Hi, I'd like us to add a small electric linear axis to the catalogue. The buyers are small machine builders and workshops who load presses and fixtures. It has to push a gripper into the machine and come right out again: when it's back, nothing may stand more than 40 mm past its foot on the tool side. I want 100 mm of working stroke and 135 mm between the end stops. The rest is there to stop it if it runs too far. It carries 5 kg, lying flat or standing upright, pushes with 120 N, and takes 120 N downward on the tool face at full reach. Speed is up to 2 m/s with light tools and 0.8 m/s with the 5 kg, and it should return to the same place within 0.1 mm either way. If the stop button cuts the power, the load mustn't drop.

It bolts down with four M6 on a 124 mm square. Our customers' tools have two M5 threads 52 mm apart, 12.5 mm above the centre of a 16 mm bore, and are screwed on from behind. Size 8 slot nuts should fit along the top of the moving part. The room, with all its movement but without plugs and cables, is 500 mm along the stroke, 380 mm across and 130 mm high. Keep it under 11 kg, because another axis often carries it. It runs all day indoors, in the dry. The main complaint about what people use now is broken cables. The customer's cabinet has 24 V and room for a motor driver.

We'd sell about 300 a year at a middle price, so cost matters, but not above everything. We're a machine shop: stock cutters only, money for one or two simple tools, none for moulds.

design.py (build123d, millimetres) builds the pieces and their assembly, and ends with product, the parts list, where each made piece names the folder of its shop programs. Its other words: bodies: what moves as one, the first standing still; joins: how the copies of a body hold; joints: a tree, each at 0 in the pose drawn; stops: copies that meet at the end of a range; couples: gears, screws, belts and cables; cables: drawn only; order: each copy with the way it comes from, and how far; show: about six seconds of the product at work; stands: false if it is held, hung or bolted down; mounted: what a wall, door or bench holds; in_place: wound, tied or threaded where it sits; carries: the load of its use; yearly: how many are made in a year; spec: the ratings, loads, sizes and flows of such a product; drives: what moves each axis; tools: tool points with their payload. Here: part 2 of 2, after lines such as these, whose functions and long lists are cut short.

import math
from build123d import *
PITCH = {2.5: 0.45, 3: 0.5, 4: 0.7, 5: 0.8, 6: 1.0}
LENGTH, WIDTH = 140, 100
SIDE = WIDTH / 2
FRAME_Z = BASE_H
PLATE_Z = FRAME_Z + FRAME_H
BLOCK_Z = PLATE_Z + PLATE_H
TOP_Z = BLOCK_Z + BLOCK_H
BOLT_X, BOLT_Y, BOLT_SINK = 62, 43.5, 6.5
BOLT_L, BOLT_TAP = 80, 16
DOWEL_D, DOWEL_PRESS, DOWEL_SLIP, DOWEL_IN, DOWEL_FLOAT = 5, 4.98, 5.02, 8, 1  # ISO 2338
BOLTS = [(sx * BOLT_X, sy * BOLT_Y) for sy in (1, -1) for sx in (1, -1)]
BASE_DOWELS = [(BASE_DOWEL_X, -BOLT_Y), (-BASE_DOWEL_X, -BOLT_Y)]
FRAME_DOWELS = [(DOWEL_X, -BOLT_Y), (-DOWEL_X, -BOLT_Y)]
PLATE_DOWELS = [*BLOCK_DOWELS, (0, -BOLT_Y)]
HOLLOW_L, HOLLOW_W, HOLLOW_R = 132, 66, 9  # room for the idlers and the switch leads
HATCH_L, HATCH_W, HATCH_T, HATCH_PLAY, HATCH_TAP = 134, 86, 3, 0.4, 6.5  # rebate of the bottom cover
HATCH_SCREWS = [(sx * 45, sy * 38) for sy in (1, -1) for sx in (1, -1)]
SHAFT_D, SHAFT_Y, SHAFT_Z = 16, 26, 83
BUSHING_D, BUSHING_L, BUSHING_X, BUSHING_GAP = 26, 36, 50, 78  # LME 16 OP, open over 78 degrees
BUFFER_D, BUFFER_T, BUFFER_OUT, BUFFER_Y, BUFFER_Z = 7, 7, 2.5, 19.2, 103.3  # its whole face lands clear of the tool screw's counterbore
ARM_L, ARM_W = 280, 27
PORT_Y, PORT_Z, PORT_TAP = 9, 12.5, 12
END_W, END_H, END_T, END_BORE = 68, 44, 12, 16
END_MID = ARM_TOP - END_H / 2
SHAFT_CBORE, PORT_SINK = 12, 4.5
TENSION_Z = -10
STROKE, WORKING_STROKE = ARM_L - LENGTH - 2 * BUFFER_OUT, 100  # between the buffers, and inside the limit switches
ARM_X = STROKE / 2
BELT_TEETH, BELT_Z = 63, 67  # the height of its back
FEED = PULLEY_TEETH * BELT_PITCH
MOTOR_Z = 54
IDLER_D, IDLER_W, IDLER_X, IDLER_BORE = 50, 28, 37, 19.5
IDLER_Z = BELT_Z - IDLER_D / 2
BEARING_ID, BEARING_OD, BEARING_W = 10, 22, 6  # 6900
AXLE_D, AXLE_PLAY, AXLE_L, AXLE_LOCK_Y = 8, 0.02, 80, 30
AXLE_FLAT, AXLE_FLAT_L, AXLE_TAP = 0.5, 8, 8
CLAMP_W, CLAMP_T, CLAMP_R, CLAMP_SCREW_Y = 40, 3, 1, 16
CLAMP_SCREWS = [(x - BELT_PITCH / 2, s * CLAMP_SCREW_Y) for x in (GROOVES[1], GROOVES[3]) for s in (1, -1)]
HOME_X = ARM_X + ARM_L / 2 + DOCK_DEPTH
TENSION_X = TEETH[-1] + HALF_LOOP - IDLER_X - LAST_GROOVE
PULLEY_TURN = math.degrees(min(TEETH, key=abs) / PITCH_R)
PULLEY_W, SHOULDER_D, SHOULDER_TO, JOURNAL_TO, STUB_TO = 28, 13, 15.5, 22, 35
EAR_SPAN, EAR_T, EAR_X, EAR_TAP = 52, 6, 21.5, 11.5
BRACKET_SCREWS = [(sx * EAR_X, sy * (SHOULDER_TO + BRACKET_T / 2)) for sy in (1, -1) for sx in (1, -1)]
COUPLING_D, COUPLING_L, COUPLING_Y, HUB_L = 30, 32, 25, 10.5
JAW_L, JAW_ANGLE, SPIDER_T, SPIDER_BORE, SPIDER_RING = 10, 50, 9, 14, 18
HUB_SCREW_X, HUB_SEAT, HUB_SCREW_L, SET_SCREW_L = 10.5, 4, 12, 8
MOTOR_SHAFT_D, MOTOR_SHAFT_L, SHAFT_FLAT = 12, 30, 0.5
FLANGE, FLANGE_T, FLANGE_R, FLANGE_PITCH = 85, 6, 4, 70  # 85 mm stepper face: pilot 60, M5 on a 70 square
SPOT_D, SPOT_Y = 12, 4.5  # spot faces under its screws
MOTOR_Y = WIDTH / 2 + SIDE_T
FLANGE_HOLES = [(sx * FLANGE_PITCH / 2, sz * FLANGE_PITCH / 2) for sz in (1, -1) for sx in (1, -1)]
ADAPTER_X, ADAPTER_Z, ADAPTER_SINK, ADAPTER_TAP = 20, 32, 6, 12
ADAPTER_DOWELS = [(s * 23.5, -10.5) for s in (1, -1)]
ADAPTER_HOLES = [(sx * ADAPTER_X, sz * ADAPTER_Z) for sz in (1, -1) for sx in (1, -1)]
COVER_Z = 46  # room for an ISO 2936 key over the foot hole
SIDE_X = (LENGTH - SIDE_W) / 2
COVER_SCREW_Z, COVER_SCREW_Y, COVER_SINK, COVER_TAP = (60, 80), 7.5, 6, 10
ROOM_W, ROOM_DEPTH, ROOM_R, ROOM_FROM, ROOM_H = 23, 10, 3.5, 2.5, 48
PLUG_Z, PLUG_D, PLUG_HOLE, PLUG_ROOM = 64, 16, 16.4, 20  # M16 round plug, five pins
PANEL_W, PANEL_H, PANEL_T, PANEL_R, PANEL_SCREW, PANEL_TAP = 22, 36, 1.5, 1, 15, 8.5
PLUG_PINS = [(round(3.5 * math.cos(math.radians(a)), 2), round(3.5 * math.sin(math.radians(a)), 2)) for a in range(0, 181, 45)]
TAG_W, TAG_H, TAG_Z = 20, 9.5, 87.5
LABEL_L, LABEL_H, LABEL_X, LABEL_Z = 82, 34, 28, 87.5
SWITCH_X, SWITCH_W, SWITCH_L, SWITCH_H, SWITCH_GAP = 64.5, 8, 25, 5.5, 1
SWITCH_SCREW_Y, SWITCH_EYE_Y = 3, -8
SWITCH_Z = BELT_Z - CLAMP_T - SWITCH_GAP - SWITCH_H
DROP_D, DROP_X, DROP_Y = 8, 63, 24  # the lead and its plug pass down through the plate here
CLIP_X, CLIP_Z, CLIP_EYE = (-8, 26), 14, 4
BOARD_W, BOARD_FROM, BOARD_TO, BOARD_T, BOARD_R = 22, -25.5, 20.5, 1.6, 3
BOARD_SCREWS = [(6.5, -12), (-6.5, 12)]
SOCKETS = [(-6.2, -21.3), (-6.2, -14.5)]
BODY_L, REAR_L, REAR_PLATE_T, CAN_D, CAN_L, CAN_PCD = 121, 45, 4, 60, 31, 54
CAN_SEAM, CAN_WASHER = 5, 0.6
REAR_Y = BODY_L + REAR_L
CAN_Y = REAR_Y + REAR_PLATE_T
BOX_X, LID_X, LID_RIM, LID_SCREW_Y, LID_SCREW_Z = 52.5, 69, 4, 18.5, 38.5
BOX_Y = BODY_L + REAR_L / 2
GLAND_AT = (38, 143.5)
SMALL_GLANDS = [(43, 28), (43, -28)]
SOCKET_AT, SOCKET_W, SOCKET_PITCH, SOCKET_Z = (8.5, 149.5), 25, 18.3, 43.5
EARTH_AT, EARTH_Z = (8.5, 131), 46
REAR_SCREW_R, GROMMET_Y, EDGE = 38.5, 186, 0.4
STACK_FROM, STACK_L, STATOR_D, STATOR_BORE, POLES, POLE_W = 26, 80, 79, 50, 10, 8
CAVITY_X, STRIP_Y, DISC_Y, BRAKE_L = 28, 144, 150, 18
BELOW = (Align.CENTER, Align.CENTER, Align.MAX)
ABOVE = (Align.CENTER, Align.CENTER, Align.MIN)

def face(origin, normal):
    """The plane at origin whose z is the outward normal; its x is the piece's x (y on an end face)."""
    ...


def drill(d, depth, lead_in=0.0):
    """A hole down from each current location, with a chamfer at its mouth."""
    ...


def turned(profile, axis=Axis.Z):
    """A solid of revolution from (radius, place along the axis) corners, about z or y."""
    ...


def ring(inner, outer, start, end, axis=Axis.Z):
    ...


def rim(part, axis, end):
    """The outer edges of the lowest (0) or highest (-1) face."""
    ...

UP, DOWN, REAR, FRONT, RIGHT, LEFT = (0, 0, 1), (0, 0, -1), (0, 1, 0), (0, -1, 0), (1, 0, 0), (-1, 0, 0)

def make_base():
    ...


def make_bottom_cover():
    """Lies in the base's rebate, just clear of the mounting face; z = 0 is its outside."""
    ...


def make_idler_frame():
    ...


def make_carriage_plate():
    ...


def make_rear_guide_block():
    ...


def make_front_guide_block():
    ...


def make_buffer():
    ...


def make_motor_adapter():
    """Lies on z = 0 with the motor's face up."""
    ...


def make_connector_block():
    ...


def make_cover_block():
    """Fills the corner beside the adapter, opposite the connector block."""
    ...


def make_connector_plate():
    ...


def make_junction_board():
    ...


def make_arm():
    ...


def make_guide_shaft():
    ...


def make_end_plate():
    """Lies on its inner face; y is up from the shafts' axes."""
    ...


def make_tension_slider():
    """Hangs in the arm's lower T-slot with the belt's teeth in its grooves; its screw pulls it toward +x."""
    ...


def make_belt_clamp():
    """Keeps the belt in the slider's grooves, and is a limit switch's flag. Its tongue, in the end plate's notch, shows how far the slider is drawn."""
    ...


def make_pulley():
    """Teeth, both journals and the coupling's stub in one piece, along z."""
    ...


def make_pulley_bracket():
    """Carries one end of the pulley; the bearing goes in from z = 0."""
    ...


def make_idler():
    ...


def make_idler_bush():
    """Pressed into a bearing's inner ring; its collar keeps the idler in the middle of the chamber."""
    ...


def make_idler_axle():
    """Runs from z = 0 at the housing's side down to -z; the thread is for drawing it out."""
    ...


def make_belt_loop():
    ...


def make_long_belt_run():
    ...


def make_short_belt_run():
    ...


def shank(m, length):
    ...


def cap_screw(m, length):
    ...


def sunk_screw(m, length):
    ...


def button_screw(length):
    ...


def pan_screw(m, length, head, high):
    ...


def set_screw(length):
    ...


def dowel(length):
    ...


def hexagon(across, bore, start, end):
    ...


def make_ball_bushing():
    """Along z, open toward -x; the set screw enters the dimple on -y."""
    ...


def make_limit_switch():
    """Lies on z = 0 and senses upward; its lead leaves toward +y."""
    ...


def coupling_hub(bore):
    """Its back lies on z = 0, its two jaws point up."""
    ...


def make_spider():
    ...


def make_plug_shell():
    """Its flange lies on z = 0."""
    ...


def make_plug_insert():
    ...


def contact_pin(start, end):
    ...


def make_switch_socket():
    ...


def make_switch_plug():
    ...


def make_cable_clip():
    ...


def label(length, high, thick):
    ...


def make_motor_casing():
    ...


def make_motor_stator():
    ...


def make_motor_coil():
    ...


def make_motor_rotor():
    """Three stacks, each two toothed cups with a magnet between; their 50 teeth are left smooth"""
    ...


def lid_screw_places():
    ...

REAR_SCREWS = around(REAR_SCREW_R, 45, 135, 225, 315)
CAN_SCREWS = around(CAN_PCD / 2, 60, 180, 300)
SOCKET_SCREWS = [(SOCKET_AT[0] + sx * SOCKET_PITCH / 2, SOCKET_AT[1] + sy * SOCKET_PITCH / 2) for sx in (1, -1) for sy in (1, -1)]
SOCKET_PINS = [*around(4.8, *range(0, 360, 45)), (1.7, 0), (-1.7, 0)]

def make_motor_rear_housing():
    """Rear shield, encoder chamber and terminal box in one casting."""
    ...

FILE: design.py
def make_terminal_lid():
    places = lid_screw_places()
    with BuildPart() as p:
        with BuildSketch(Plane.YZ.offset(BOX_X)):
            with Locations((BOX_Y, 0)):
                RectangleRounded(REAR_L, FLANGE, 3)
        extrude(amount=LID_RIM)
        with BuildSketch(Plane.YZ.offset(BOX_X + LID_RIM)):
            with Locations((BOX_Y, 0)):
                RectangleRounded(REAR_L - 3, FLANGE - 3, 3)
        extrude(amount=LID_X - BOX_X - LID_RIM)
        fillet(rim(p, Axis.X, -1), 2.5)
        chamfer(rim(p, Axis.X, 0), EDGE)
        with BuildSketch(Plane.YZ.offset(BOX_X)):
            with Locations((BOX_Y, 0)):
                Rectangle(REAR_L - 7, FLANGE - 8)
            with Locations(places):
                Circle(5, mode=Mode.SUBTRACT)
        extrude(amount=LID_X - BOX_X - 2, mode=Mode.SUBTRACT)
        with Locations([face((LID_X, y, z), RIGHT) for y, z in places]):
            Cylinder(3.9, LID_X - BOX_X - LID_RIM, align=BELOW)
        with Locations([face((LID_X, y, z), RIGHT) for y, z in places]):
            drill(6.2, 8)
            drill(3, LID_X - BOX_X)
    return p.part


def make_terminal_strip():
    """Ten winding ends and the brake's two leads."""
    with BuildPart() as p:
        with Locations((CAVITY_X, STRIP_Y, -9)):
            Box(18, 14, 54, align=(Align.MIN, Align.CENTER, Align.CENTER))
        with Locations([face((CAVITY_X + 18, STRIP_Y + y, z), RIGHT) for y in (-3.5, 3.5) for z in range(-31, 18, 9)]):
            drill(4.5, 3)
    return p.part


def make_motor_gland():
    with BuildPart() as p:
        add(ring(16, 19, -5, 17))
        add(hexagon(23.5, 16, 0, 5.5))
        add(turned([(8, 7), (12, 7), (12.5, 7.5), (12.5, 15), (12, 17.3), (10.8, 19), (9, 19.7), (8, 19.7)]))
        with Locations((0, 0, 7)):
            with PolarLocations(13.3, 6, start_angle=0):
                Box(4, 12, 7, align=ABOVE, mode=Mode.SUBTRACT)
    return p.part


def make_small_gland():
    with BuildPart() as p:
        add(turned([(3.5, -3), (5, -3), (5, 0), (6.75, 0), (6.75, 9.5), (5.75, 9.5), (5.75, 10), (4.75, 10), (4.75, 7), (3.5, 7)]))
        add(hexagon(13, 9.5, 10, 13))
    return p.part


def make_encoder_socket():
    with BuildPart() as p:
        with BuildSketch():
            RectangleRounded(SOCKET_W, SOCKET_W, 3)
            with GridLocations(SOCKET_PITCH, SOCKET_PITCH, 2, 2):
                Circle(1.25, mode=Mode.SUBTRACT)
        extrude(amount=2.5)
        thread = [corner for k in range(7) for corner in ((9, 8 + 1.27 * k), (9.7, 8.6 + 1.27 * k))]
        add(turned([(0, -7), (8, -7), (8, 0), (9, 0), *thread, (9.7, 17.5), (9, 18.5), (7.7, 18.5), (7.7, 8), (0, 8)]))
        with Locations([(x, y, 8) for x, y in SOCKET_PINS]):
            drill(1, 4)
    return p.part


def make_earth_screw():
    """A slotted screw with its captive clamping washer."""
    with BuildPart() as p:
        Box(11, 11, 2, align=ABOVE)
        fillet(p.edges().filter_by(Axis.Z), 2.5)
        add(turned([*shank(4, 7), (2, 2), (4.1, 2), (4.1, 6), (3.6, 6.5), (0, 6.5)]))
        with Locations((0, 0, 6.5)):
            Box(10, 1.2, 1.5, align=BELOW, mode=Mode.SUBTRACT)
    return p.part


def make_motor_rear_plate():
    with BuildPart() as p:
        r = FLANGE / 2 - 0.1
        add(turned([(7, REAR_Y), (r - EDGE, REAR_Y), (r, REAR_Y + EDGE), (r, CAN_Y - EDGE), (r - EDGE, CAN_Y), (7, CAN_Y)], Axis.Y))
        with Locations([face((x, CAN_Y, z), REAR) for x, z in REAR_SCREWS]):
            drill(6, 3)
        with Locations([face((x, CAN_Y, z), REAR) for x, z in REAR_SCREWS + CAN_SCREWS]):
            drill(3, REAR_PLATE_T)
    return p.part


def make_encoder_board():
    with BuildPart() as p:
        add(ring(20, 48, REAR_Y - 31, REAR_Y - 29.4, Axis.Y))
    return p.part


def make_encoder_head():
    """A fork with lamp and photocells that straddles the disc."""
    with BuildPart() as p:
        with Locations((4, REAR_Y - 29.4, 21)):
            Box(18, 21, 14, align=(Align.CENTER, Align.MIN, Align.CENTER))
        add(ring(0, 46, DISC_Y - 1, DISC_Y + 1.6, Axis.Y), mode=Mode.SUBTRACT)
    return p.part


def make_encoder_disc():
    r = MOTOR_SHAFT_D / 2
    return turned([(r, DISC_Y - 8), (10, DISC_Y - 8), (10, DISC_Y), (22, DISC_Y), (22, DISC_Y + 0.6), (r, DISC_Y + 0.6)], Axis.Y)


def make_brake_magnet():
    """Pole rings round the release coil's groove."""
    end = CAN_Y + BRAKE_L
    return turned([(9, CAN_Y), (25, CAN_Y), (25, end), (21, end), (21, CAN_Y + 5), (14, CAN_Y + 5), (14, end), (9, end)], Axis.Y)


def make_brake_armature():
    r, start = MOTOR_SHAFT_D / 2, CAN_Y + BRAKE_L + 0.2
    return turned([(r, start), (24.5, start), (24.5, start + 4), (11, start + 4), (11, start + 8.5), (r, start + 8.5)], Axis.Y)


def make_brake_can():
    r, end = CAN_D / 2, CAN_Y + CAN_L
    with BuildPart() as p:
        add(turned([
            (r - 1, CAN_Y), (r + 0.3, CAN_Y), (r + 0.3, CAN_Y + CAN_SEAM), (r, CAN_Y + CAN_SEAM + 0.3), (r, end), (0, end), (0, end - 1.5), (r - 1, end - 1.5),
        ], Axis.Y))
        fillet(rim(p, Axis.Y, -1), 1)
        with Locations([face((x, end, z), REAR) for x, z in CAN_SCREWS]):
            drill(3, 2)
        with Locations(face((r, GROMMET_Y, 0), RIGHT)):
            drill(7, 2)
    return p.part


def make_grommet():
    return turned([(2.5, -2), (3.5, -2), (3.5, 0), (5, 0), (5, 1), (4.2, 2), (2.5, 2)])


# ---------------------------------------------------------------- Placing


def at(origin, normal=UP):
    return face(origin, normal).location


def upright(origin, normal):
    """A piece drawn flat, stood up with its y upward and its z along the normal."""
    return Plane(origin, x_dir=Vector(UP).cross(Vector(normal)), z_dir=normal).location


def on_motor(x, y, z, normal=UP):
    return at((x, MOTOR_Y + y, MOTOR_Z + z), normal)


def copies(name, count):
    return [f"{name}-{k}" for k in range(1, count + 1)]


if __name__ == "__main__":
    ENDS = [(1, RIGHT), (-1, LEFT)]
    IDLERS = (IDLER_X, -IDLER_X)
    MOTOR = Location((0, MOTOR_Y, MOTOR_Z))
    SHAFT = upright((0, 0, MOTOR_Z), REAR) * Rot(0, 0, -PULLEY_TURN)
    HUBS = [(SHAFT * Pos(0, 0, COUPLING_Y), BEARING_ID), (SHAFT * Pos(0, 0, COUPLING_Y + COUPLING_L) * Rot(0, 180, 0), MOTOR_SHAFT_D)]
    PANEL = upright((SIDE_X, MOTOR_Y + PANEL_T, PLUG_Z), REAR)
    BOARD = upright((SIDE_X, SIDE + ROOM_DEPTH, PLUG_Z), FRONT)
    END_PLATES = [upright((ARM_X + s * ARM_L / 2, 0, SHAFT_Z), way) for s, way in ENDS]
    SLIDERS = [Location((HOME_X, 0, BELT_Z)), Location((TENSION_X, 0, BELT_Z), (0, 0, 180))]
    BUSHINGS = [(s * BUSHING_X, t * SHAFT_Y) for t in (1, -1) for s in (1, -1)]
    IDLER_FACES = [at((x, s * IDLER_W / 2, IDLER_Z), (0, -s, 0)) for x in IDLERS for s in (1, -1)]
    SUPPORTS = [at((0, s * SHOULDER_TO, MOTOR_Z), (0, s, 0)) for s in (1, -1)]
    MOTOR_BEARINGS = [on_motor(0, y, 0, REAR) for y in (4, BODY_L)]

    bolt, pin = cap_screw(6, BOLT_L), dowel(2 * DOWEL_IN)
    m6x16, m5x20, m5x16, m4x30, m4x16 = (cap_screw(*s) for s in ((6, 16), (5, 20), (5, 16), (4, 30), (4, 16)))
    clamp_screw, panel_screw, board_screw, lock_screw = sunk_screw(3, 6), button_screw(25), pan_screw(2.5, 6, 5, 2.1), set_screw(6)
    bracket, hub_screw, hub_set_screw = make_pulley_bracket(), cap_screw(3, HUB_SCREW_L), set_screw(SET_SCREW_L)
    inner_ring, outer_ring = ring(BEARING_ID, 13.8, 0, BEARING_W), ring(14.4, BEARING_OD, 0, BEARING_W)
    motor_inner, motor_outer = ring(MOTOR_SHAFT_D, 18.4, 0, 10), ring(19, 32, 0, 10)
    bushing, buffer, shaft, end_plate = make_ball_bushing(), make_buffer(), make_guide_shaft(), make_end_plate()
    slider, clamp, idler, bush, axle = make_tension_slider(), make_belt_clamp(), make_idler(), make_idler_bush(), make_idler_axle()
    clip, bottom_screw = make_cable_clip(), sunk_screw(3, 8)
    switch, switch_screw, socket, plug = make_limit_switch(), sunk_screw(3, 10), make_switch_socket(), make_switch_plug()
    plug_pin, socket_pin, coil, small_gland = contact_pin(-10, 8.5), contact_pin(4, 14), make_motor_coil(), make_small_gland()
    lid_screw, rear_screw, can_screw, socket_screw = pan_screw(3, 14, 5.6, 2.4), cap_screw(3, 6), pan_screw(3, 35, 5.8, 3), cap_screw(2.5, 6)
    can_washer = ring(3, 6, 0, CAN_WASHER)

    assembly = Compound(children=[
        Location((0, 0, 0)) * make_base(),  # Base-1
        Location((0, 0, HATCH_PLAY)) * make_bottom_cover(),  # Bottom cover-1
        *[at((x, y, HATCH_PLAY), DOWN) * bottom_screw for x, y in HATCH_SCREWS],  # Bottom screw
        Location((0, 0, FRAME_Z)) * make_idler_frame(),  # Idler frame-1
        Location((0, 0, PLATE_Z)) * make_carriage_plate(),  # Carriage plate-1
        Location((0, 0, BLOCK_Z)) * make_rear_guide_block(),  # Rear guide block-1
        Location((0, 0, BLOCK_Z), (0, 0, 180)) * make_front_guide_block(),  # Front guide block-1
        *[at((x, y, TOP_Z - BOLT_SINK)) * bolt for x, y in BOLTS],  # Housing bolt
        *[at((x, y, FRAME_Z - DOWEL_IN)) * pin for x, y in BASE_DOWELS],  # Base dowel
        *[at((x, y, PLATE_Z - DOWEL_IN)) * pin for x, y in FRAME_DOWELS],  # Frame dowel
        *[at((x, y, BLOCK_Z - DOWEL_IN)) * pin for x, y in PLATE_DOWELS],  # Plate dowel
        *[upright((x, y, SHAFT_Z), RIGHT if y > 0 else LEFT) * bushing for x, y in BUSHINGS],  # Ball bushing
        *[at((x, y, SHAFT_Z - BUSHING_D / 2 - 5), DOWN) * lock_screw for x, y in BUSHINGS],  # Bushing screw
        *[at((s * (LENGTH / 2 + BUFFER_OUT - BUFFER_T), -s * BUFFER_Y, BUFFER_Z), way) * buffer for s, way in ENDS],  # Buffer
        upright((LABEL_X, -SIDE, LABEL_Z), FRONT) * label(LABEL_L, LABEL_H, 0.2),  # Rating label-1

        Location((ARM_X, 0, SHAFT_Z)) * make_arm(),  # Arm-1
        *[at((ARM_X, y, SHAFT_Z), RIGHT) * shaft for y in (SHAFT_Y, -SHAFT_Y)],  # Guide shaft
        *[place * end_plate for place in END_PLATES],  # End plate
        *[place * Pos(x, 0, END_T - BOLT_SINK) * m6x16 for place in END_PLATES for x in (SHAFT_Y, -SHAFT_Y)],  # Shaft screw
        *[place * Pos(x, PORT_Z, END_T - PORT_SINK) * m4x16 for place in END_PLATES for x in (PORT_Y, -PORT_Y)],  # Arm screw
        *[place * Pos(0, TENSION_Z, END_T - PORT_SINK) * m4x16 for place in END_PLATES],  # Tension screw
        *[place * slider for place in SLIDERS],  # Tension slider
        *[place * clamp for place in SLIDERS],  # Belt clamp
        *[place * at((x, y, -CLAMP_T), DOWN) * clamp_screw for place in SLIDERS for x, y in CLAMP_SCREWS],  # Clamp screw
        Location((0, 0, 0)) * make_belt_loop(),  # Belt loop-1
        Location((0, 0, 0)) * make_long_belt_run(),  # Long belt run-1
        Location((0, 0, 0)) * make_short_belt_run(),  # Short belt run-1

        *[at((x, 0, IDLER_Z), REAR) * idler for x in IDLERS],  # Idler
        *[place * outer_ring for place in IDLER_FACES],  # Idler bearing outer ring
        *[place * inner_ring for place in IDLER_FACES],  # Idler bearing inner ring
        *[place * bush for place in IDLER_FACES],  # Idler bush
        *[upright((x, SIDE - 0.1, IDLER_Z), REAR) * axle for x in IDLERS],  # Idler axle
        *[at((x, AXLE_LOCK_Y, IDLER_Z + AXLE_D / 2 - AXLE_FLAT + 6)) * lock_screw for x in IDLERS],  # Axle screw
        SHAFT * make_pulley(),  # Pulley-1
        *[upright((0, s * SHOULDER_TO, MOTOR_Z), (0, -s, 0)) * bracket for s in (1, -1)],  # Pulley bracket
        *[place * outer_ring for place in SUPPORTS],  # Pulley bearing outer ring
        *[place * inner_ring for place in SUPPORTS],  # Pulley bearing inner ring
        *[at((x, y, PLATE_Z + EAR_T)) * m4x16 for x, y in BRACKET_SCREWS],  # Bracket screw
        HUBS[0][0] * coupling_hub(BEARING_ID),  # Pulley hub-1
        HUBS[1][0] * coupling_hub(MOTOR_SHAFT_D),  # Motor hub-1
        SHAFT * Pos(0, 0, COUPLING_Y + COUPLING_L / 2) * make_spider(),  # Spider-1
        *[place * at((HUB_SCREW_X, HUB_SEAT, HUB_L / 2), REAR) * hub_screw for place, _ in HUBS],  # Hub screw
        *[place * at((0, bore / 2 - SHAFT_FLAT + SET_SCREW_L, HUB_L / 2), REAR) * hub_set_screw for place, bore in HUBS],  # Hub set screw

        upright((0, SIDE, MOTOR_Z), REAR) * make_motor_adapter(),  # Motor adapter-1
        *[on_motor(x, -ADAPTER_SINK, z, REAR) * m5x20 for x, z in ADAPTER_HOLES],  # Adapter screw
        *[at((x, SIDE - DOWEL_IN, MOTOR_Z + z), REAR) * pin for x, z in ADAPTER_DOWELS],  # Adapter dowel
        *[on_motor(x, SPOT_Y, z, REAR) * m5x16 for x, z in FLANGE_HOLES],  # Motor screw
        upright((-SIDE_X, SIDE, COVER_Z), FRONT) * make_cover_block(),  # Cover block-1
        *[at((COVER_SINK - LENGTH / 2, SIDE + COVER_SCREW_Y, z), LEFT) * m4x30 for z in COVER_SCREW_Z],  # Cover screw
        upright((SIDE_X, SIDE, FRAME_Z), FRONT) * make_connector_block(),  # Connector block-1
        PANEL * Pos(0, 0, -PANEL_T) * make_connector_plate(),  # Connector plate-1
        *[PANEL * Pos(0, y) * panel_screw for y in (PANEL_SCREW, -PANEL_SCREW)],  # Connector screw
        PANEL * make_plug_shell(),  # Plug shell-1
        PANEL * make_plug_insert(),  # Plug insert-1
        *[PANEL * Pos(x, y) * plug_pin for x, y in PLUG_PINS],  # Plug pin
        PANEL * ring(PLUG_D, 19, -PANEL_T - 2.5, -PANEL_T),  # Plug nut-1
        upright((SIDE_X, MOTOR_Y, TAG_Z), REAR) * label(TAG_W, TAG_H, 0.8),  # Plug tag-1
        BOARD * make_junction_board(),  # Junction board-1
        *[BOARD * Pos(x, y, BOARD_T) * board_screw for x, y in BOARD_SCREWS],  # Board screw
        *[BOARD * Pos(x, y, BOARD_T) * socket for x, y in SOCKETS],  # Switch socket
        *[BOARD * Pos(x, y, BOARD_T) * plug for x, y in SOCKETS],  # Switch plug
        *[at((s * SWITCH_X, 0, SWITCH_Z)) * switch for s, _ in ENDS],  # Limit switch
        *[at((s * SWITCH_X, SWITCH_SCREW_Y, SWITCH_Z + SWITCH_H)) * switch_screw for s, _ in ENDS],  # Switch screw
        *[at((x, HOLLOW_W / 2, CLIP_Z), FRONT) * clip for x in CLIP_X],  # Cable clip

        MOTOR * make_motor_casing(),  # Motor casing-1
        MOTOR * make_motor_stator(),  # Motor stator-1
        *[MOTOR * Rot(0, k * 360 / POLES, 0) * coil for k in range(POLES)],  # Motor coil
        MOTOR * Rot(0, -PULLEY_TURN, 0) * make_motor_rotor(),  # Motor rotor-1
        *[place * motor_outer for place in MOTOR_BEARINGS],  # Motor bearing outer ring
        *[place * motor_inner for place in MOTOR_BEARINGS],  # Motor bearing inner ring
        MOTOR * make_motor_rear_housing(),  # Motor rear housing-1
        MOTOR * make_terminal_strip(),  # Terminal strip-1
        MOTOR * make_terminal_lid(),  # Terminal lid-1
        *[on_motor(LID_X - 8, y, z, RIGHT) * lid_screw for y, z in lid_screw_places()],  # Lid screw
        on_motor(*GLAND_AT, FLANGE / 2 - 0.5) * Rot(0, 0, 42) * make_motor_gland(),  # Motor gland-1
        on_motor(*GLAND_AT, FLANGE / 2) * ring(10, 16, 8, 18.5),  # Gland seal-1
        *[on_motor(x, REAR_Y, z, REAR) * small_gland for x, z in SMALL_GLANDS],  # Small gland
        on_motor(*SOCKET_AT, SOCKET_Z) * make_encoder_socket(),  # Encoder socket-1
        *[on_motor(*SOCKET_AT, SOCKET_Z) * Pos(x, y) * socket_pin for x, y in SOCKET_PINS],  # Encoder pin
        *[on_motor(x, y, SOCKET_Z + 2.5) * socket_screw for x, y in SOCKET_SCREWS],  # Socket screw
        on_motor(*EARTH_AT, EARTH_Z) * make_earth_screw(),  # Earth screw-1
        MOTOR * make_encoder_board(),  # Encoder board-1
        MOTOR * make_encoder_head(),  # Encoder head-1
        MOTOR * make_encoder_disc(),  # Encoder disc-1
        MOTOR * make_motor_rear_plate(),  # Motor rear plate-1
        *[on_motor(x, CAN_Y - 3, z, REAR) * rear_screw for x, z in REAR_SCREWS],  # Rear plate screw
        MOTOR * make_brake_magnet(),  # Brake magnet-1
        MOTOR * ring(28, 42, CAN_Y + 5, CAN_Y + BRAKE_L - 1, Axis.Y),  # Brake coil-1
        MOTOR * make_brake_armature(),  # Brake armature-1
        MOTOR * make_brake_can(),  # Brake can-1
        *[on_motor(x, CAN_Y + CAN_L, z, REAR) * can_washer for x, z in CAN_SCREWS],  # Can washer
        *[on_motor(x, CAN_Y + CAN_L + CAN_WASHER, z, REAR) * can_screw for x, z in CAN_SCREWS],  # Can screw
        on_motor(CAN_D / 2, GROMMET_Y, 0, RIGHT) * make_grommet(),  # Grommet-1
    ])


# ---------------------------------------------------------------- Product

ALUMINIUM, EXTRUDED, STEEL = "aluminium 6061-T6", "aluminium 6063-T6", "steel C45"
ANODISED, BLACK, NICKEL = "anodised aluminium", "#262628 paint", "nickel"
STEPPER = "5-phase stepper motor 85 mm, 2.8 A, 4 Nm, with encoder, 24 V holding brake and terminal box"
BELT, BELT_GREY = f"open toothed belt 25 AT5, one length of {BELT_TEETH} teeth, high-flex steel cords 1750 N", "#7c7c76 plastic"
COUPLING = "backlash-free jaw coupling 30 x 32, 7.5 Nm, 0.15 mm of offset"
ROUND_PLUG = "M16 panel plug, 5 pins for a board, 60 V 3 A"


def made(name, material, finish, **more):
    return {name: {"folder": name.lower().replace(" ", "_"), "material": material, "finish": finish, **more}}


def screw(name, standard, finish="blackened steel"):
    return {name: {"bought": standard, "finish": finish}}


def part(name, bought, material, finish, grams, **more):
    return {name: {"bought": bought, "material": material, "finish": finish, "grams": grams, **more}}


def thread(male, d, pitch, start, end):
    return [{"male": male, "d": d, "pitch": pitch, "from": [0, 0, start], "to": [0, 0, end]}]


def hub_threads(bore):
    return [
        {"male": False, "d": 3, "pitch": PITCH[3], "from": [HUB_SCREW_X, -0.5, HUB_L / 2], "to": [HUB_SCREW_X, -10, HUB_L / 2]},
        {"male": False, "d": 4, "pitch": PITCH[4], "from": [0, COUPLING_D / 2, HUB_L / 2], "to": [0, bore / 2, HUB_L / 2]},
    ]


MOTOR_PARTS = [  # name, copies, material, finish, grams each
    ("Motor casing", 1, "aluminium", BLACK, 410),
    ("Motor stator", 1, "steel", "steel", 1340),
    ("Motor coil", 10, "copper", "copper", 30),
    ("Motor rotor", 1, "steel", "steel", 1200),
    ("Motor bearing outer ring", 2, "steel", "steel", 27),
    ("Motor bearing inner ring", 2, "steel", "steel", 10),
    ("Motor rear housing", 1, "aluminium", BLACK, 400),
    ("Terminal strip", 1, "PA6", "#d8d2c0 plastic", 25),
    ("Terminal lid", 1, "aluminium", BLACK, 42),
    ("Lid screw", 4, "steel", "blackened steel", 1),
    ("Motor gland", 1, "brass", NICKEL, 40),
    ("Gland seal", 1, "rubber", "#1f8a3c plastic", 2),
    ("Small gland", 2, "brass", NICKEL, 10),
    ("Encoder socket", 1, "aluminium", BLACK, 14),
    ("Encoder pin", 10, "brass", "brass", 0.06),
    ("Socket screw", 4, "steel", "blackened steel", 0.5),
    ("Earth screw", 1, "brass", NICKEL, 4),
    ("Encoder board", 1, "FR4", "#1d6b38 plastic", 6),
    ("Encoder head", 1, "PC", "black plastic", 6),
    ("Encoder disc", 1, "aluminium", "aluminium", 7),
    ("Motor rear plate", 1, "aluminium", BLACK, 72),
    ("Rear plate screw", 4, "steel", "blackened steel", 0.8),
    ("Brake magnet", 1, "steel", "zinc steel", 160),
    ("Brake coil", 1, "copper", "copper", 55),
    ("Brake armature", 1, "steel", "steel", 65),
    ("Brake can", 1, "steel", "zinc steel", 75),
    ("Can washer", 3, "phenolic laminate", "#6b2f22 plastic", 0.02),
    ("Can screw", 3, "steel", "zinc steel", 2.5),
    ("Grommet", 1, "rubber", "black rubber", 0.3),
]
WHOLE_MOTOR = [copy for name, count, *_ in MOTOR_PARTS for copy in copies(name, count)]
LOCKED = [  # screws that turn, or that can't be drawn hard, take a medium thread locker
    *[(f"Hub {kind}-{k}", hub) for kind in ("screw", "set screw") for k, hub in ((1, "Pulley hub-1"), (2, "Motor hub-1"))],
    ("Tension screw-2", "Tension slider-2"),
    *[(f"Bushing screw-{n}", "Rear guide block-1" if n < 3 else "Front guide block-1") for n in range(1, 5)],
    *[(copy, "Idler frame-1") for copy in copies("Axle screw", 2)],
]
DOWELLED = {"Base": ("Base-1", 2), "Frame": ("Idler frame-1", 2), "Plate": ("Carriage plate-1", 3), "Adapter": ("Idler frame-1", 2)}  # pressed into, copies
WHOLE_PLUG = ["Plug shell-1", "Plug insert-1", *copies("Plug pin", 5)]


def put(names, way, travel):
    return {"put": [names] if isinstance(names, str) else list(names), "from": list(way), "travel": travel}


def bearing(where, n):
    return [f"{where} bearing outer ring-{n}", f"{where} bearing inner ring-{n}"]


def idler_groups(k):
    """Each bush is pressed into its inner ring first, and the bearing then into the idler by its outer ring: no press force goes through the balls."""
    sides = ((2 * k - 1, REAR), (2 * k, FRONT))
    return [
        *[{"group": f"bearing {n}", "steps": [{"put": bearing("Idler", n)}, put(f"Idler bush-{n}", way, 12)]} for n, way in sides],
        {"group": f"idler {k}", "steps": [{"put": [f"Idler-{k}"]}, *[put(f"@bearing {n}", way, 12) for n, way in sides]]},
    ]


def guide_group(name, first, buffer_copy, buffer_way):
    return {"group": name.lower(), "steps": [
        {"put": [f"{name}-1"]},
        put(f"Ball bushing-{first}", RIGHT, 45),
        put(f"Ball bushing-{first + 1}", LEFT, 45),
        put([f"Bushing screw-{first}", f"Bushing screw-{first + 1}"], DOWN, 12),
        put(buffer_copy, buffer_way, 10),
    ]}


def lead(d, finish, *way):
    return {"d": d, "finish": finish, "through": [["housing", list(point), list(heading)] for point, heading in way]}


def in_motor(x, y, z):
    return x, MOTOR_Y + y, MOTOR_Z + z


LEAD_X, CLIP_Y = SIDE_X + SOCKETS[0][0], HOLLOW_W / 2 - CLIP_EYE
LEAD_Y = SIDE + ROOM_DEPTH - BOARD_T - 6.5  # the plugs' wire side
LEAD_Z = SWITCH_Z + SWITCH_H / 2
HUB_SIDE = (-math.sin(math.radians(PULLEY_TURN)), 0, math.cos(math.radians(PULLEY_TURN)))  # where the hubs' screws come from
OVERRUN = (STROKE - WORKING_STROKE) / 2


def switch_lead(side, *way):
    """Out of the switch's end, down through the carriage plate, and on."""
    start = (((side * SWITCH_X, SWITCH_L / 2, LEAD_Z), REAR), ((side * SWITCH_X, DROP_Y - 7.5, LEAD_Z), REAR), ((side * DROP_X, DROP_Y, PLATE_Z), DOWN))
    return lead(2.4, "black rubber", *start, *way)


product = {
    "name": "Belt-driven cantilever axis, 135 mm between buffers, 100 mm working stroke",
    "yearly": 300,
    "pieces": {
        **made("Base", ALUMINIUM, ANODISED),
        **made("Bottom cover", "aluminium 5052-H32", ANODISED),
        **made("Idler frame", ALUMINIUM, ANODISED),
        **made("Carriage plate", ALUMINIUM, ANODISED),
        **made("Rear guide block", EXTRUDED, ANODISED),
        **made("Front guide block", EXTRUDED, ANODISED),
        **made("Buffer", "TPU", "black rubber"),
        **made("Arm", EXTRUDED, ANODISED),
        **made("Guide shaft", "hardened shaft steel", "steel"),
        **made("End plate", ALUMINIUM, ANODISED),
        **made("Tension slider", STEEL, "blackened steel"),
        **made("Belt clamp", "mild steel S235", "zinc steel"),
        **made("Idler", ALUMINIUM, ANODISED),
        **made("Idler bush", "free-cutting steel 11SMnPb30", "blackened steel"),
        **made("Idler axle", STEEL, "blackened steel"),
        **made("Pulley", STEEL, "blackened steel"),
        **made("Pulley bracket", ALUMINIUM, ANODISED),
        **made("Motor adapter", ALUMINIUM, ANODISED),
        **made("Cover block", ALUMINIUM, ANODISED),
        **made("Connector block", ALUMINIUM, ANODISED),
        **made("Connector plate", "aluminium 5052-H32", "black paint"),
        **made("Junction board", "FR4", "green"),
        **screw("Housing bolt", f"ISO4762 M6x{BOLT_L}"),
        **{f"{where} dowel": {"bought": f"ISO2338 {DOWEL_D}x{2 * DOWEL_IN}", "finish": "steel"} for where in DOWELLED},
        **screw("Bottom screw", "ISO10642 M3x8"),
        **screw("Bushing screw", "ISO4026 M4x6"),
        **screw("Shaft screw", "ISO4762 M6x16", "zinc steel"),
        **screw("Arm screw", "ISO4762 M4x16"),
        **screw("Tension screw", "ISO4762 M4x16"),
        **screw("Clamp screw", "ISO10642 M3x6"),
        **screw("Axle screw", "ISO4026 M4x6"),
        **screw("Hub screw", f"ISO4762 M3x{HUB_SCREW_L}"),
        **screw("Hub set screw", f"ISO4026 M4x{SET_SCREW_L}"),
        **screw("Bracket screw", "ISO4762 M4x16"),
        **screw("Adapter screw", "ISO4762 M5x20"),
        **screw("Motor screw", "ISO4762 M5x16", "zinc steel"),
        **screw("Cover screw", "ISO4762 M4x30"),
        **screw("Connector screw", "ISO7380 M2.5x25"),
        **screw("Board screw", "ISO7045 M2.5x6", "zinc steel"),
        **screw("Switch screw", "ISO10642 M3x10"),
        **{f"{where} bearing {which} ring": {"bought": "BEARING 6900"} for where in ("Idler", "Pulley") for which in ("outer", "inner")},  # ordered sealed on both sides
        **part("Ball bushing", "open linear ball bushing LME 16 UU OP, 16 x 26 x 36, sealed", "steel", "blackened steel", 50),
        **part("Belt loop", f"{BELT}: its loop", "TPU", BELT_GREY, 8, flexible=True),
        **part("Long belt run", f"{BELT}: its long run", "TPU", BELT_GREY, 15, flexible=True),
        **part("Short belt run", f"{BELT}: its short run", "TPU", BELT_GREY, 3, flexible=True),
        **part("Pulley hub", f"clamp hub bored {BEARING_ID} for a {COUPLING}", "aluminium", "aluminium", 21, threads=hub_threads(BEARING_ID)),
        **part("Motor hub", f"clamp hub bored {MOTOR_SHAFT_D} for a {COUPLING}", "aluminium", "aluminium", 20, threads=hub_threads(MOTOR_SHAFT_D)),
        **part("Spider", f"spider 92 Shore A, bored {SPIDER_BORE}, for a {COUPLING}", "TPU", "#d9b830 plastic", 3),
        **part("Limit switch", "flat inductive proximity switch 25 x 8 x 5.5, 24 V PNP normally closed, range 2.5 mm", "PBT-GF30", "black plastic", 3),
        **part("Switch socket", "JST BM03B-GHS-TBT socket, 50 V 1 A", "PA6", "#e8e2d0 plastic", 0.2),
        **part("Switch plug", "JST GHR-03V-S plug, 50 V 1 A", "PA6", "white plastic", 0.1),
        **part("Plug shell", ROUND_PLUG, "brass", NICKEL, 11, threads=thread(True, PLUG_D, 0.75, 0, -6.5)),
        **part("Plug insert", ROUND_PLUG, "PA6", "black plastic", 2),
        **part("Plug pin", ROUND_PLUG, "brass", "brass", 0.1),
        **part("Plug nut", "ring nut M16 x 0.75", "brass", NICKEL, 2, threads=thread(False, PLUG_D, 0.75, -PANEL_T, -PANEL_T - 2.5)),
        **part("Cable clip", "self-adhesive cable clip 12 x 12", "PA6", "white plastic", 0.5),
        **part("Rating label", "self-adhesive foil label 82 x 34", "PET", "#dcdcd6 plastic", 0.7),
        **part("Plug tag", "self-adhesive marking tag 20 x 9.5", "PET", "white plastic", 0.2),
        **{name: {"bought": STEPPER, "material": material, "finish": finish, "grams": grams} for name, _, material, finish, grams in MOTOR_PARTS},
    },
    "bodies": {
        "housing": ["Base-1"],
        "arm": ["Arm-1", *copies("Guide shaft", 2), *copies("End plate", 2), *copies("Shaft screw", 4), *copies("Arm screw", 4),
                *copies("Tension screw", 2), *copies("Tension slider", 2), *copies("Belt clamp", 2), *copies("Clamp screw", 8),
                "Long belt run-1", "Short belt run-1"],
        "rotor": ["Motor rotor-1", *copies("Motor bearing inner ring", 2), "Encoder disc-1", "Brake armature-1",
                  "Motor hub-1", "Spider-1", "Pulley hub-1", *copies("Hub screw", 2), *copies("Hub set screw", 2),
                  "Pulley-1", *copies("Pulley bearing inner ring", 2)],
        "right idler": ["Idler-1", "Idler bearing outer ring-1", "Idler bearing outer ring-2"],
        "left idler": ["Idler-2", "Idler bearing outer ring-3", "Idler bearing outer ring-4"],
    },
    "joins": [
        *[[copy, holder, "press"] for where, (holder, count) in DOWELLED.items() for copy in copies(f"{where} dowel", count)],
        *[[f"Idler bearing outer ring-{n}", f"Idler-{(n + 1) // 2}", "press"] for n in range(1, 5)],
        *[[f"Idler bush-{n}", f"Idler bearing inner ring-{n}", "press"] for n in range(1, 5)],
        *[[copy, "Pulley-1", "press"] for copy in copies("Pulley bearing inner ring", 2)],
        ["Pulley hub-1", "Pulley-1", "clamp"],
        ["Motor hub-1", "Motor rotor-1", "clamp"],
        *[[copy, "Arm-1", "glue"] for copy in copies("Guide shaft", 2)],  # toughened acrylic
        ["Buffer-1", "Front guide block-1", "snap"],
        ["Buffer-2", "Rear guide block-1", "snap"],
        *[[copy, holder, "glue"] for copy, holder in LOCKED],  # thread locker, which a key undoes
        *[[pin, "Junction board-1", "solder"] for pin in copies("Plug pin", 5)],
        *[[f"Switch socket-{k}", "Junction board-1", "solder"] for k in (1, 2)],
        *[[f"Switch plug-{k}", f"Switch socket-{k}", "snap"] for k in (1, 2)],
        *[[clip_copy, "Base-1", "glue"] for clip_copy in copies("Cable clip", 2)],
        ["Rating label-1", "Front guide block-1", "glue"],
        ["Plug tag-1", "Connector block-1", "glue"],
    ],
    "joints": [
        {"name": "stroke", "type": "slide", "on": "housing", "moves": "arm", "at": [0, 0, SHAFT_Z], "axis": RIGHT, "range": [-STROKE, 0]},
        {"name": "rotor", "type": "hinge", "on": "housing", "moves": "rotor", "at": [0, 0, MOTOR_Z], "axis": FRONT},
        {"name": "right idler", "type": "hinge", "on": "housing", "moves": "right idler", "at": [IDLER_X, 0, IDLER_Z], "axis": REAR},
        {"name": "left idler", "type": "hinge", "on": "housing", "moves": "left idler", "at": [-IDLER_X, 0, IDLER_Z], "axis": REAR},
    ],
    "stops": [
        {"joint": "stroke", "at": 0, "between": ["End plate-2", "Buffer-2"]},
        {"joint": "stroke", "at": -STROKE, "between": ["End plate-1", "Buffer-1"]},
    ],
    # 16 teeth of 5 mm feed 80 mm a turn. The open belt is named by its three drawn lengths
    "couples": [
        {"follows": "rotor", "drive": "stroke", "ratio": 360 / FEED, "between": ["Pulley-1", "Long belt run-1"], "belt": "Belt loop-1"},
        {"follows": "right idler", "drive": "stroke", "between": ["Idler-1", "Long belt run-1"], "friction": True},
        {"follows": "left idler", "drive": "stroke", "between": ["Idler-2", "Short belt run-1"], "friction": True},
    ],

    "drives": [{"joint": "stroke", "by": ["Motor stator-1", "Motor rotor-1"], "rated": 200, "peak": 270, "speed": 2000, "brake": True}],
    "tools": [{"on": "End plate-1", "at": [ARM_X + ARM_L / 2 + END_T, 0, SHAFT_Z + END_MID], "payload_kg": 5}],
    # Rails, all from the cabinet and fused there, whose stop button cuts the motor and brake rails; the brake then closes:
    #   motor, 70 to 130 V chopped to 2.8 A a phase by a five-phase driver: large gland, terminal strip, winding leads 0.5 mm2
    #   brake, 24 V 0.5 A from the driver's brake output: upper small gland, terminal strip, two-core lead to the can
    #   encoder, 5 V 0.1 A from the driver's encoder input: ten-pin socket, lead to the reading head
    #   limit switches, 24 V 0.05 A, to the controller's two limit inputs: five-pin plug, junction board, a three-core lead each.
    #     The flags ride on the arm, so the switch at +x opens at the minus end (pin 1), and the one at -x at the plus end (pin 3)
    #   earth: the clamping screw on the motor's rear housing
    "cables": [
        switch_lead(1, ((DROP_X, DROP_Y, 30), DOWN), ((56.5, 21, 22.5), (-0.9, -0.4, 0)), ((LEAD_X, 18, 30), UP), ((LEAD_X, 18, 38), UP),
                    ((LEAD_X, 30, PLUG_Z + SOCKETS[1][1]), REAR), ((LEAD_X, LEAD_Y, PLUG_Z + SOCKETS[1][1]), REAR)),
        switch_lead(-1, ((-DROP_X, DROP_Y, 26), DOWN), ((-51, DROP_Y + 2, CLIP_Z), (1, 0.15, 0)), ((-15, CLIP_Y, CLIP_Z), RIGHT),
                    ((38, CLIP_Y, CLIP_Z), RIGHT), ((LEAD_X, CLIP_Y, 26), UP), ((LEAD_X, CLIP_Y, 32), UP),
                    ((LEAD_X, 39, PLUG_Z + SOCKETS[0][1]), REAR), ((LEAD_X, LEAD_Y, PLUG_Z + SOCKETS[0][1]), REAR)),
        lead(4, "red rubber", (in_motor(CAVITY_X + 3.5, STACK_FROM + STACK_L + 6, 0), REAR), (in_motor(CAVITY_X + 3.5, STRIP_Y - 7, 0), REAR)),
        lead(4.5, "black rubber",
             (in_motor(25, GROMMET_Y, 0), RIGHT), (in_motor(32, GROMMET_Y, 0), (1, 0, -0.3)), (in_motor(42, 186.5, -16), (0.25, 0, -1)),
             (in_motor(SMALL_GLANDS[1][0], REAR_Y + 12, SMALL_GLANDS[1][1]), FRONT), (in_motor(SMALL_GLANDS[1][0], STRIP_Y + 7, SMALL_GLANDS[1][1]), FRONT)),
        lead(3, "grey rubber", (in_motor(*SOCKET_AT, 28), UP), (in_motor(*SOCKET_AT, SOCKET_Z - 7), UP)),
    ],
    "order": [
        {"put": ["Base-1"]},
        put(copies("Base dowel", 2), UP, 15),
        put(copies("Cable clip", 2), FRONT, 15),
        *idler_groups(1),
        *idler_groups(2),
        {"group": "frame", "steps": [
            {"put": ["Idler frame-1"]},
            put(copies("Frame dowel", 2), UP, 15),
            put(copies("Adapter dowel", 2), REAR, 15),
            put("@idler 1", UP, 45),
            put("@idler 2", UP, 45),
            put(copies("Idler axle", 2), REAR, 85),
            put(copies("Axle screw", 2), UP, 12),
        ]},
        put("@frame", UP, 60),
        {"group": "carriage", "steps": [
            {"put": ["Carriage plate-1"]},
            put(copies("Plate dowel", 3), UP, 15),
            put(copies("Limit switch", 2), UP, 15),
            put(copies("Switch screw", 2), UP, 20),
        ]},
        put("@carriage", UP, 45),
        # Both ends of the belt are clamped on the bench. It is laid over the idlers, and the pulley, lowered onto it, forms the loop
        {"group": "belt", "steps": [
            {"put": ["Belt loop-1"]},
            {"put": ["Long belt run-1", "Short belt run-1"], "in_place": "threaded"},
            put(copies("Tension slider", 2), UP, 10),
            put(copies("Belt clamp", 2), DOWN, 10),
            put(copies("Clamp screw", 8), DOWN, 12),
        ]},
        put("@belt", UP, 40),
        {"group": "pulley", "steps": [
            {"put": ["Pulley-1"]},
            put(bearing("Pulley", 1), REAR, 25),
            put(bearing("Pulley", 2), FRONT, 12),
            put("Pulley bracket-1", REAR, 25),
            put("Pulley bracket-2", FRONT, 12),
            put("Pulley hub-1", REAR, 15),
            put(["Hub screw-1", "Hub set screw-1"], HUB_SIDE, 22),
            put("Spider-1", REAR, 15),
        ]},
        put("@pulley", UP, 40),
        put(copies("Bracket screw", 4), UP, 30),
        guide_group("Rear guide block", 1, "Buffer-2", LEFT),
        guide_group("Front guide block", 3, "Buffer-1", RIGHT),
        put("@rear guide block", UP, 20),
        put(["Housing bolt-1", "Housing bolt-2"], UP, 95),
        put("@front guide block", UP, 20),
        # The arm's lower slot takes up both sliders as it goes in. It lines up the front block, which is bolted only then
        {"group": "arm", "steps": [
            {"put": ["Arm-1"]},
            put("Guide shaft-1", REAR, 10),
            put("Guide shaft-2", FRONT, 10),
            put("End plate-1", RIGHT, 15),
            put([*copies("Arm screw", 2), *copies("Shaft screw", 2)], RIGHT, 30),
        ]},
        put("@arm", RIGHT, 300),
        put("End plate-2", LEFT, 15),
        put(["Arm screw-3", "Arm screw-4", "Shaft screw-3", "Shaft screw-4"], LEFT, 30),
        put(["Housing bolt-3", "Housing bolt-4"], UP, 95),
        put("Tension screw-1", RIGHT, 30),
        put("Tension screw-2", LEFT, 30),
        put("Motor adapter-1", REAR, 25),
        put(copies("Adapter screw", 4), REAR, 35),
        put("Cover block-1", LEFT, 35),
        put(copies("Cover screw", 2), LEFT, 45),
        {"group": "motor", "steps": [{"put": WHOLE_MOTOR}, put("Motor hub-1", FRONT, 25), put(["Hub screw-2", "Hub set screw-2"], HUB_SIDE, 22)]},
        put("@motor", REAR, 40),
        {"put": ["Motor screw-1", "Motor screw-3"], "path": [[0, 25, 0], [60, 0, 0]]},
        {"put": ["Motor screw-2", "Motor screw-4"], "path": [[0, 25, 0], [-60, 0, 0]]},
        {"group": "board", "steps": [{"put": ["Junction board-1"]}, put(copies("Switch socket", 2), FRONT, 10)]},
        {"group": "panel", "steps": [{"put": ["Connector plate-1"]}, put(WHOLE_PLUG, REAR, 20), put("Plug nut-1", FRONT, 15)]},
        {"group": "connector", "steps": [
            {"put": ["Connector block-1"]},
            put("@panel", REAR, 15),
            put("@board", FRONT, 15),
            put(copies("Board screw", 2), FRONT, 18),
            put(copies("Switch plug", 2), FRONT, 12),
        ]},
        put("@connector", REAR, 25),
        put(copies("Connector screw", 2), REAR, 30),
        put("Bottom cover-1", DOWN, 10),
        put(copies("Bottom screw", 4), DOWN, 15),
        put("Plug tag-1", REAR, 10),
        put("Rating label-1", FRONT, 10),
    ],
    "show": [
        {"move": {"stroke": -OVERRUN}, "seconds": 0.6},
        {"move": {"stroke": OVERRUN - STROKE}, "seconds": 1.2},
        {"move": {"stroke": -OVERRUN}, "seconds": 1.2},
        {"move": {"stroke": -STROKE / 2}, "seconds": 0.9},
        {"move": {"stroke": OVERRUN - STROKE}, "seconds": 0.9},
        {"move": {"stroke": -OVERRUN}, "seconds": 1.2},
    ],
    "carries": [{"on": ["End plate-1"], "newtons": 120}],
    "stands": False,
    "mounted": ["Base-1"],
    "spec": {
        "size": [305, 340, 110],
        "grams": 9000,
        "volts": 24,  # switches and brake; the motor's 130 V comes from its own driver
        "mates": [["Base-1", "holes 124"]],
        "work": [{"drive": "stroke", "by": "motor", "out": "stroke", "travel": STROKE, "newtons": 120, "rated": 200}],  # buffer to buffer
        "loads": [{"on": "End plate-1", "newtons": 120, "way": DOWN}, {"joint": "stroke", "newtons": 315}],  # 315 N: the 4 Nm that motor or brake hold
    },
}
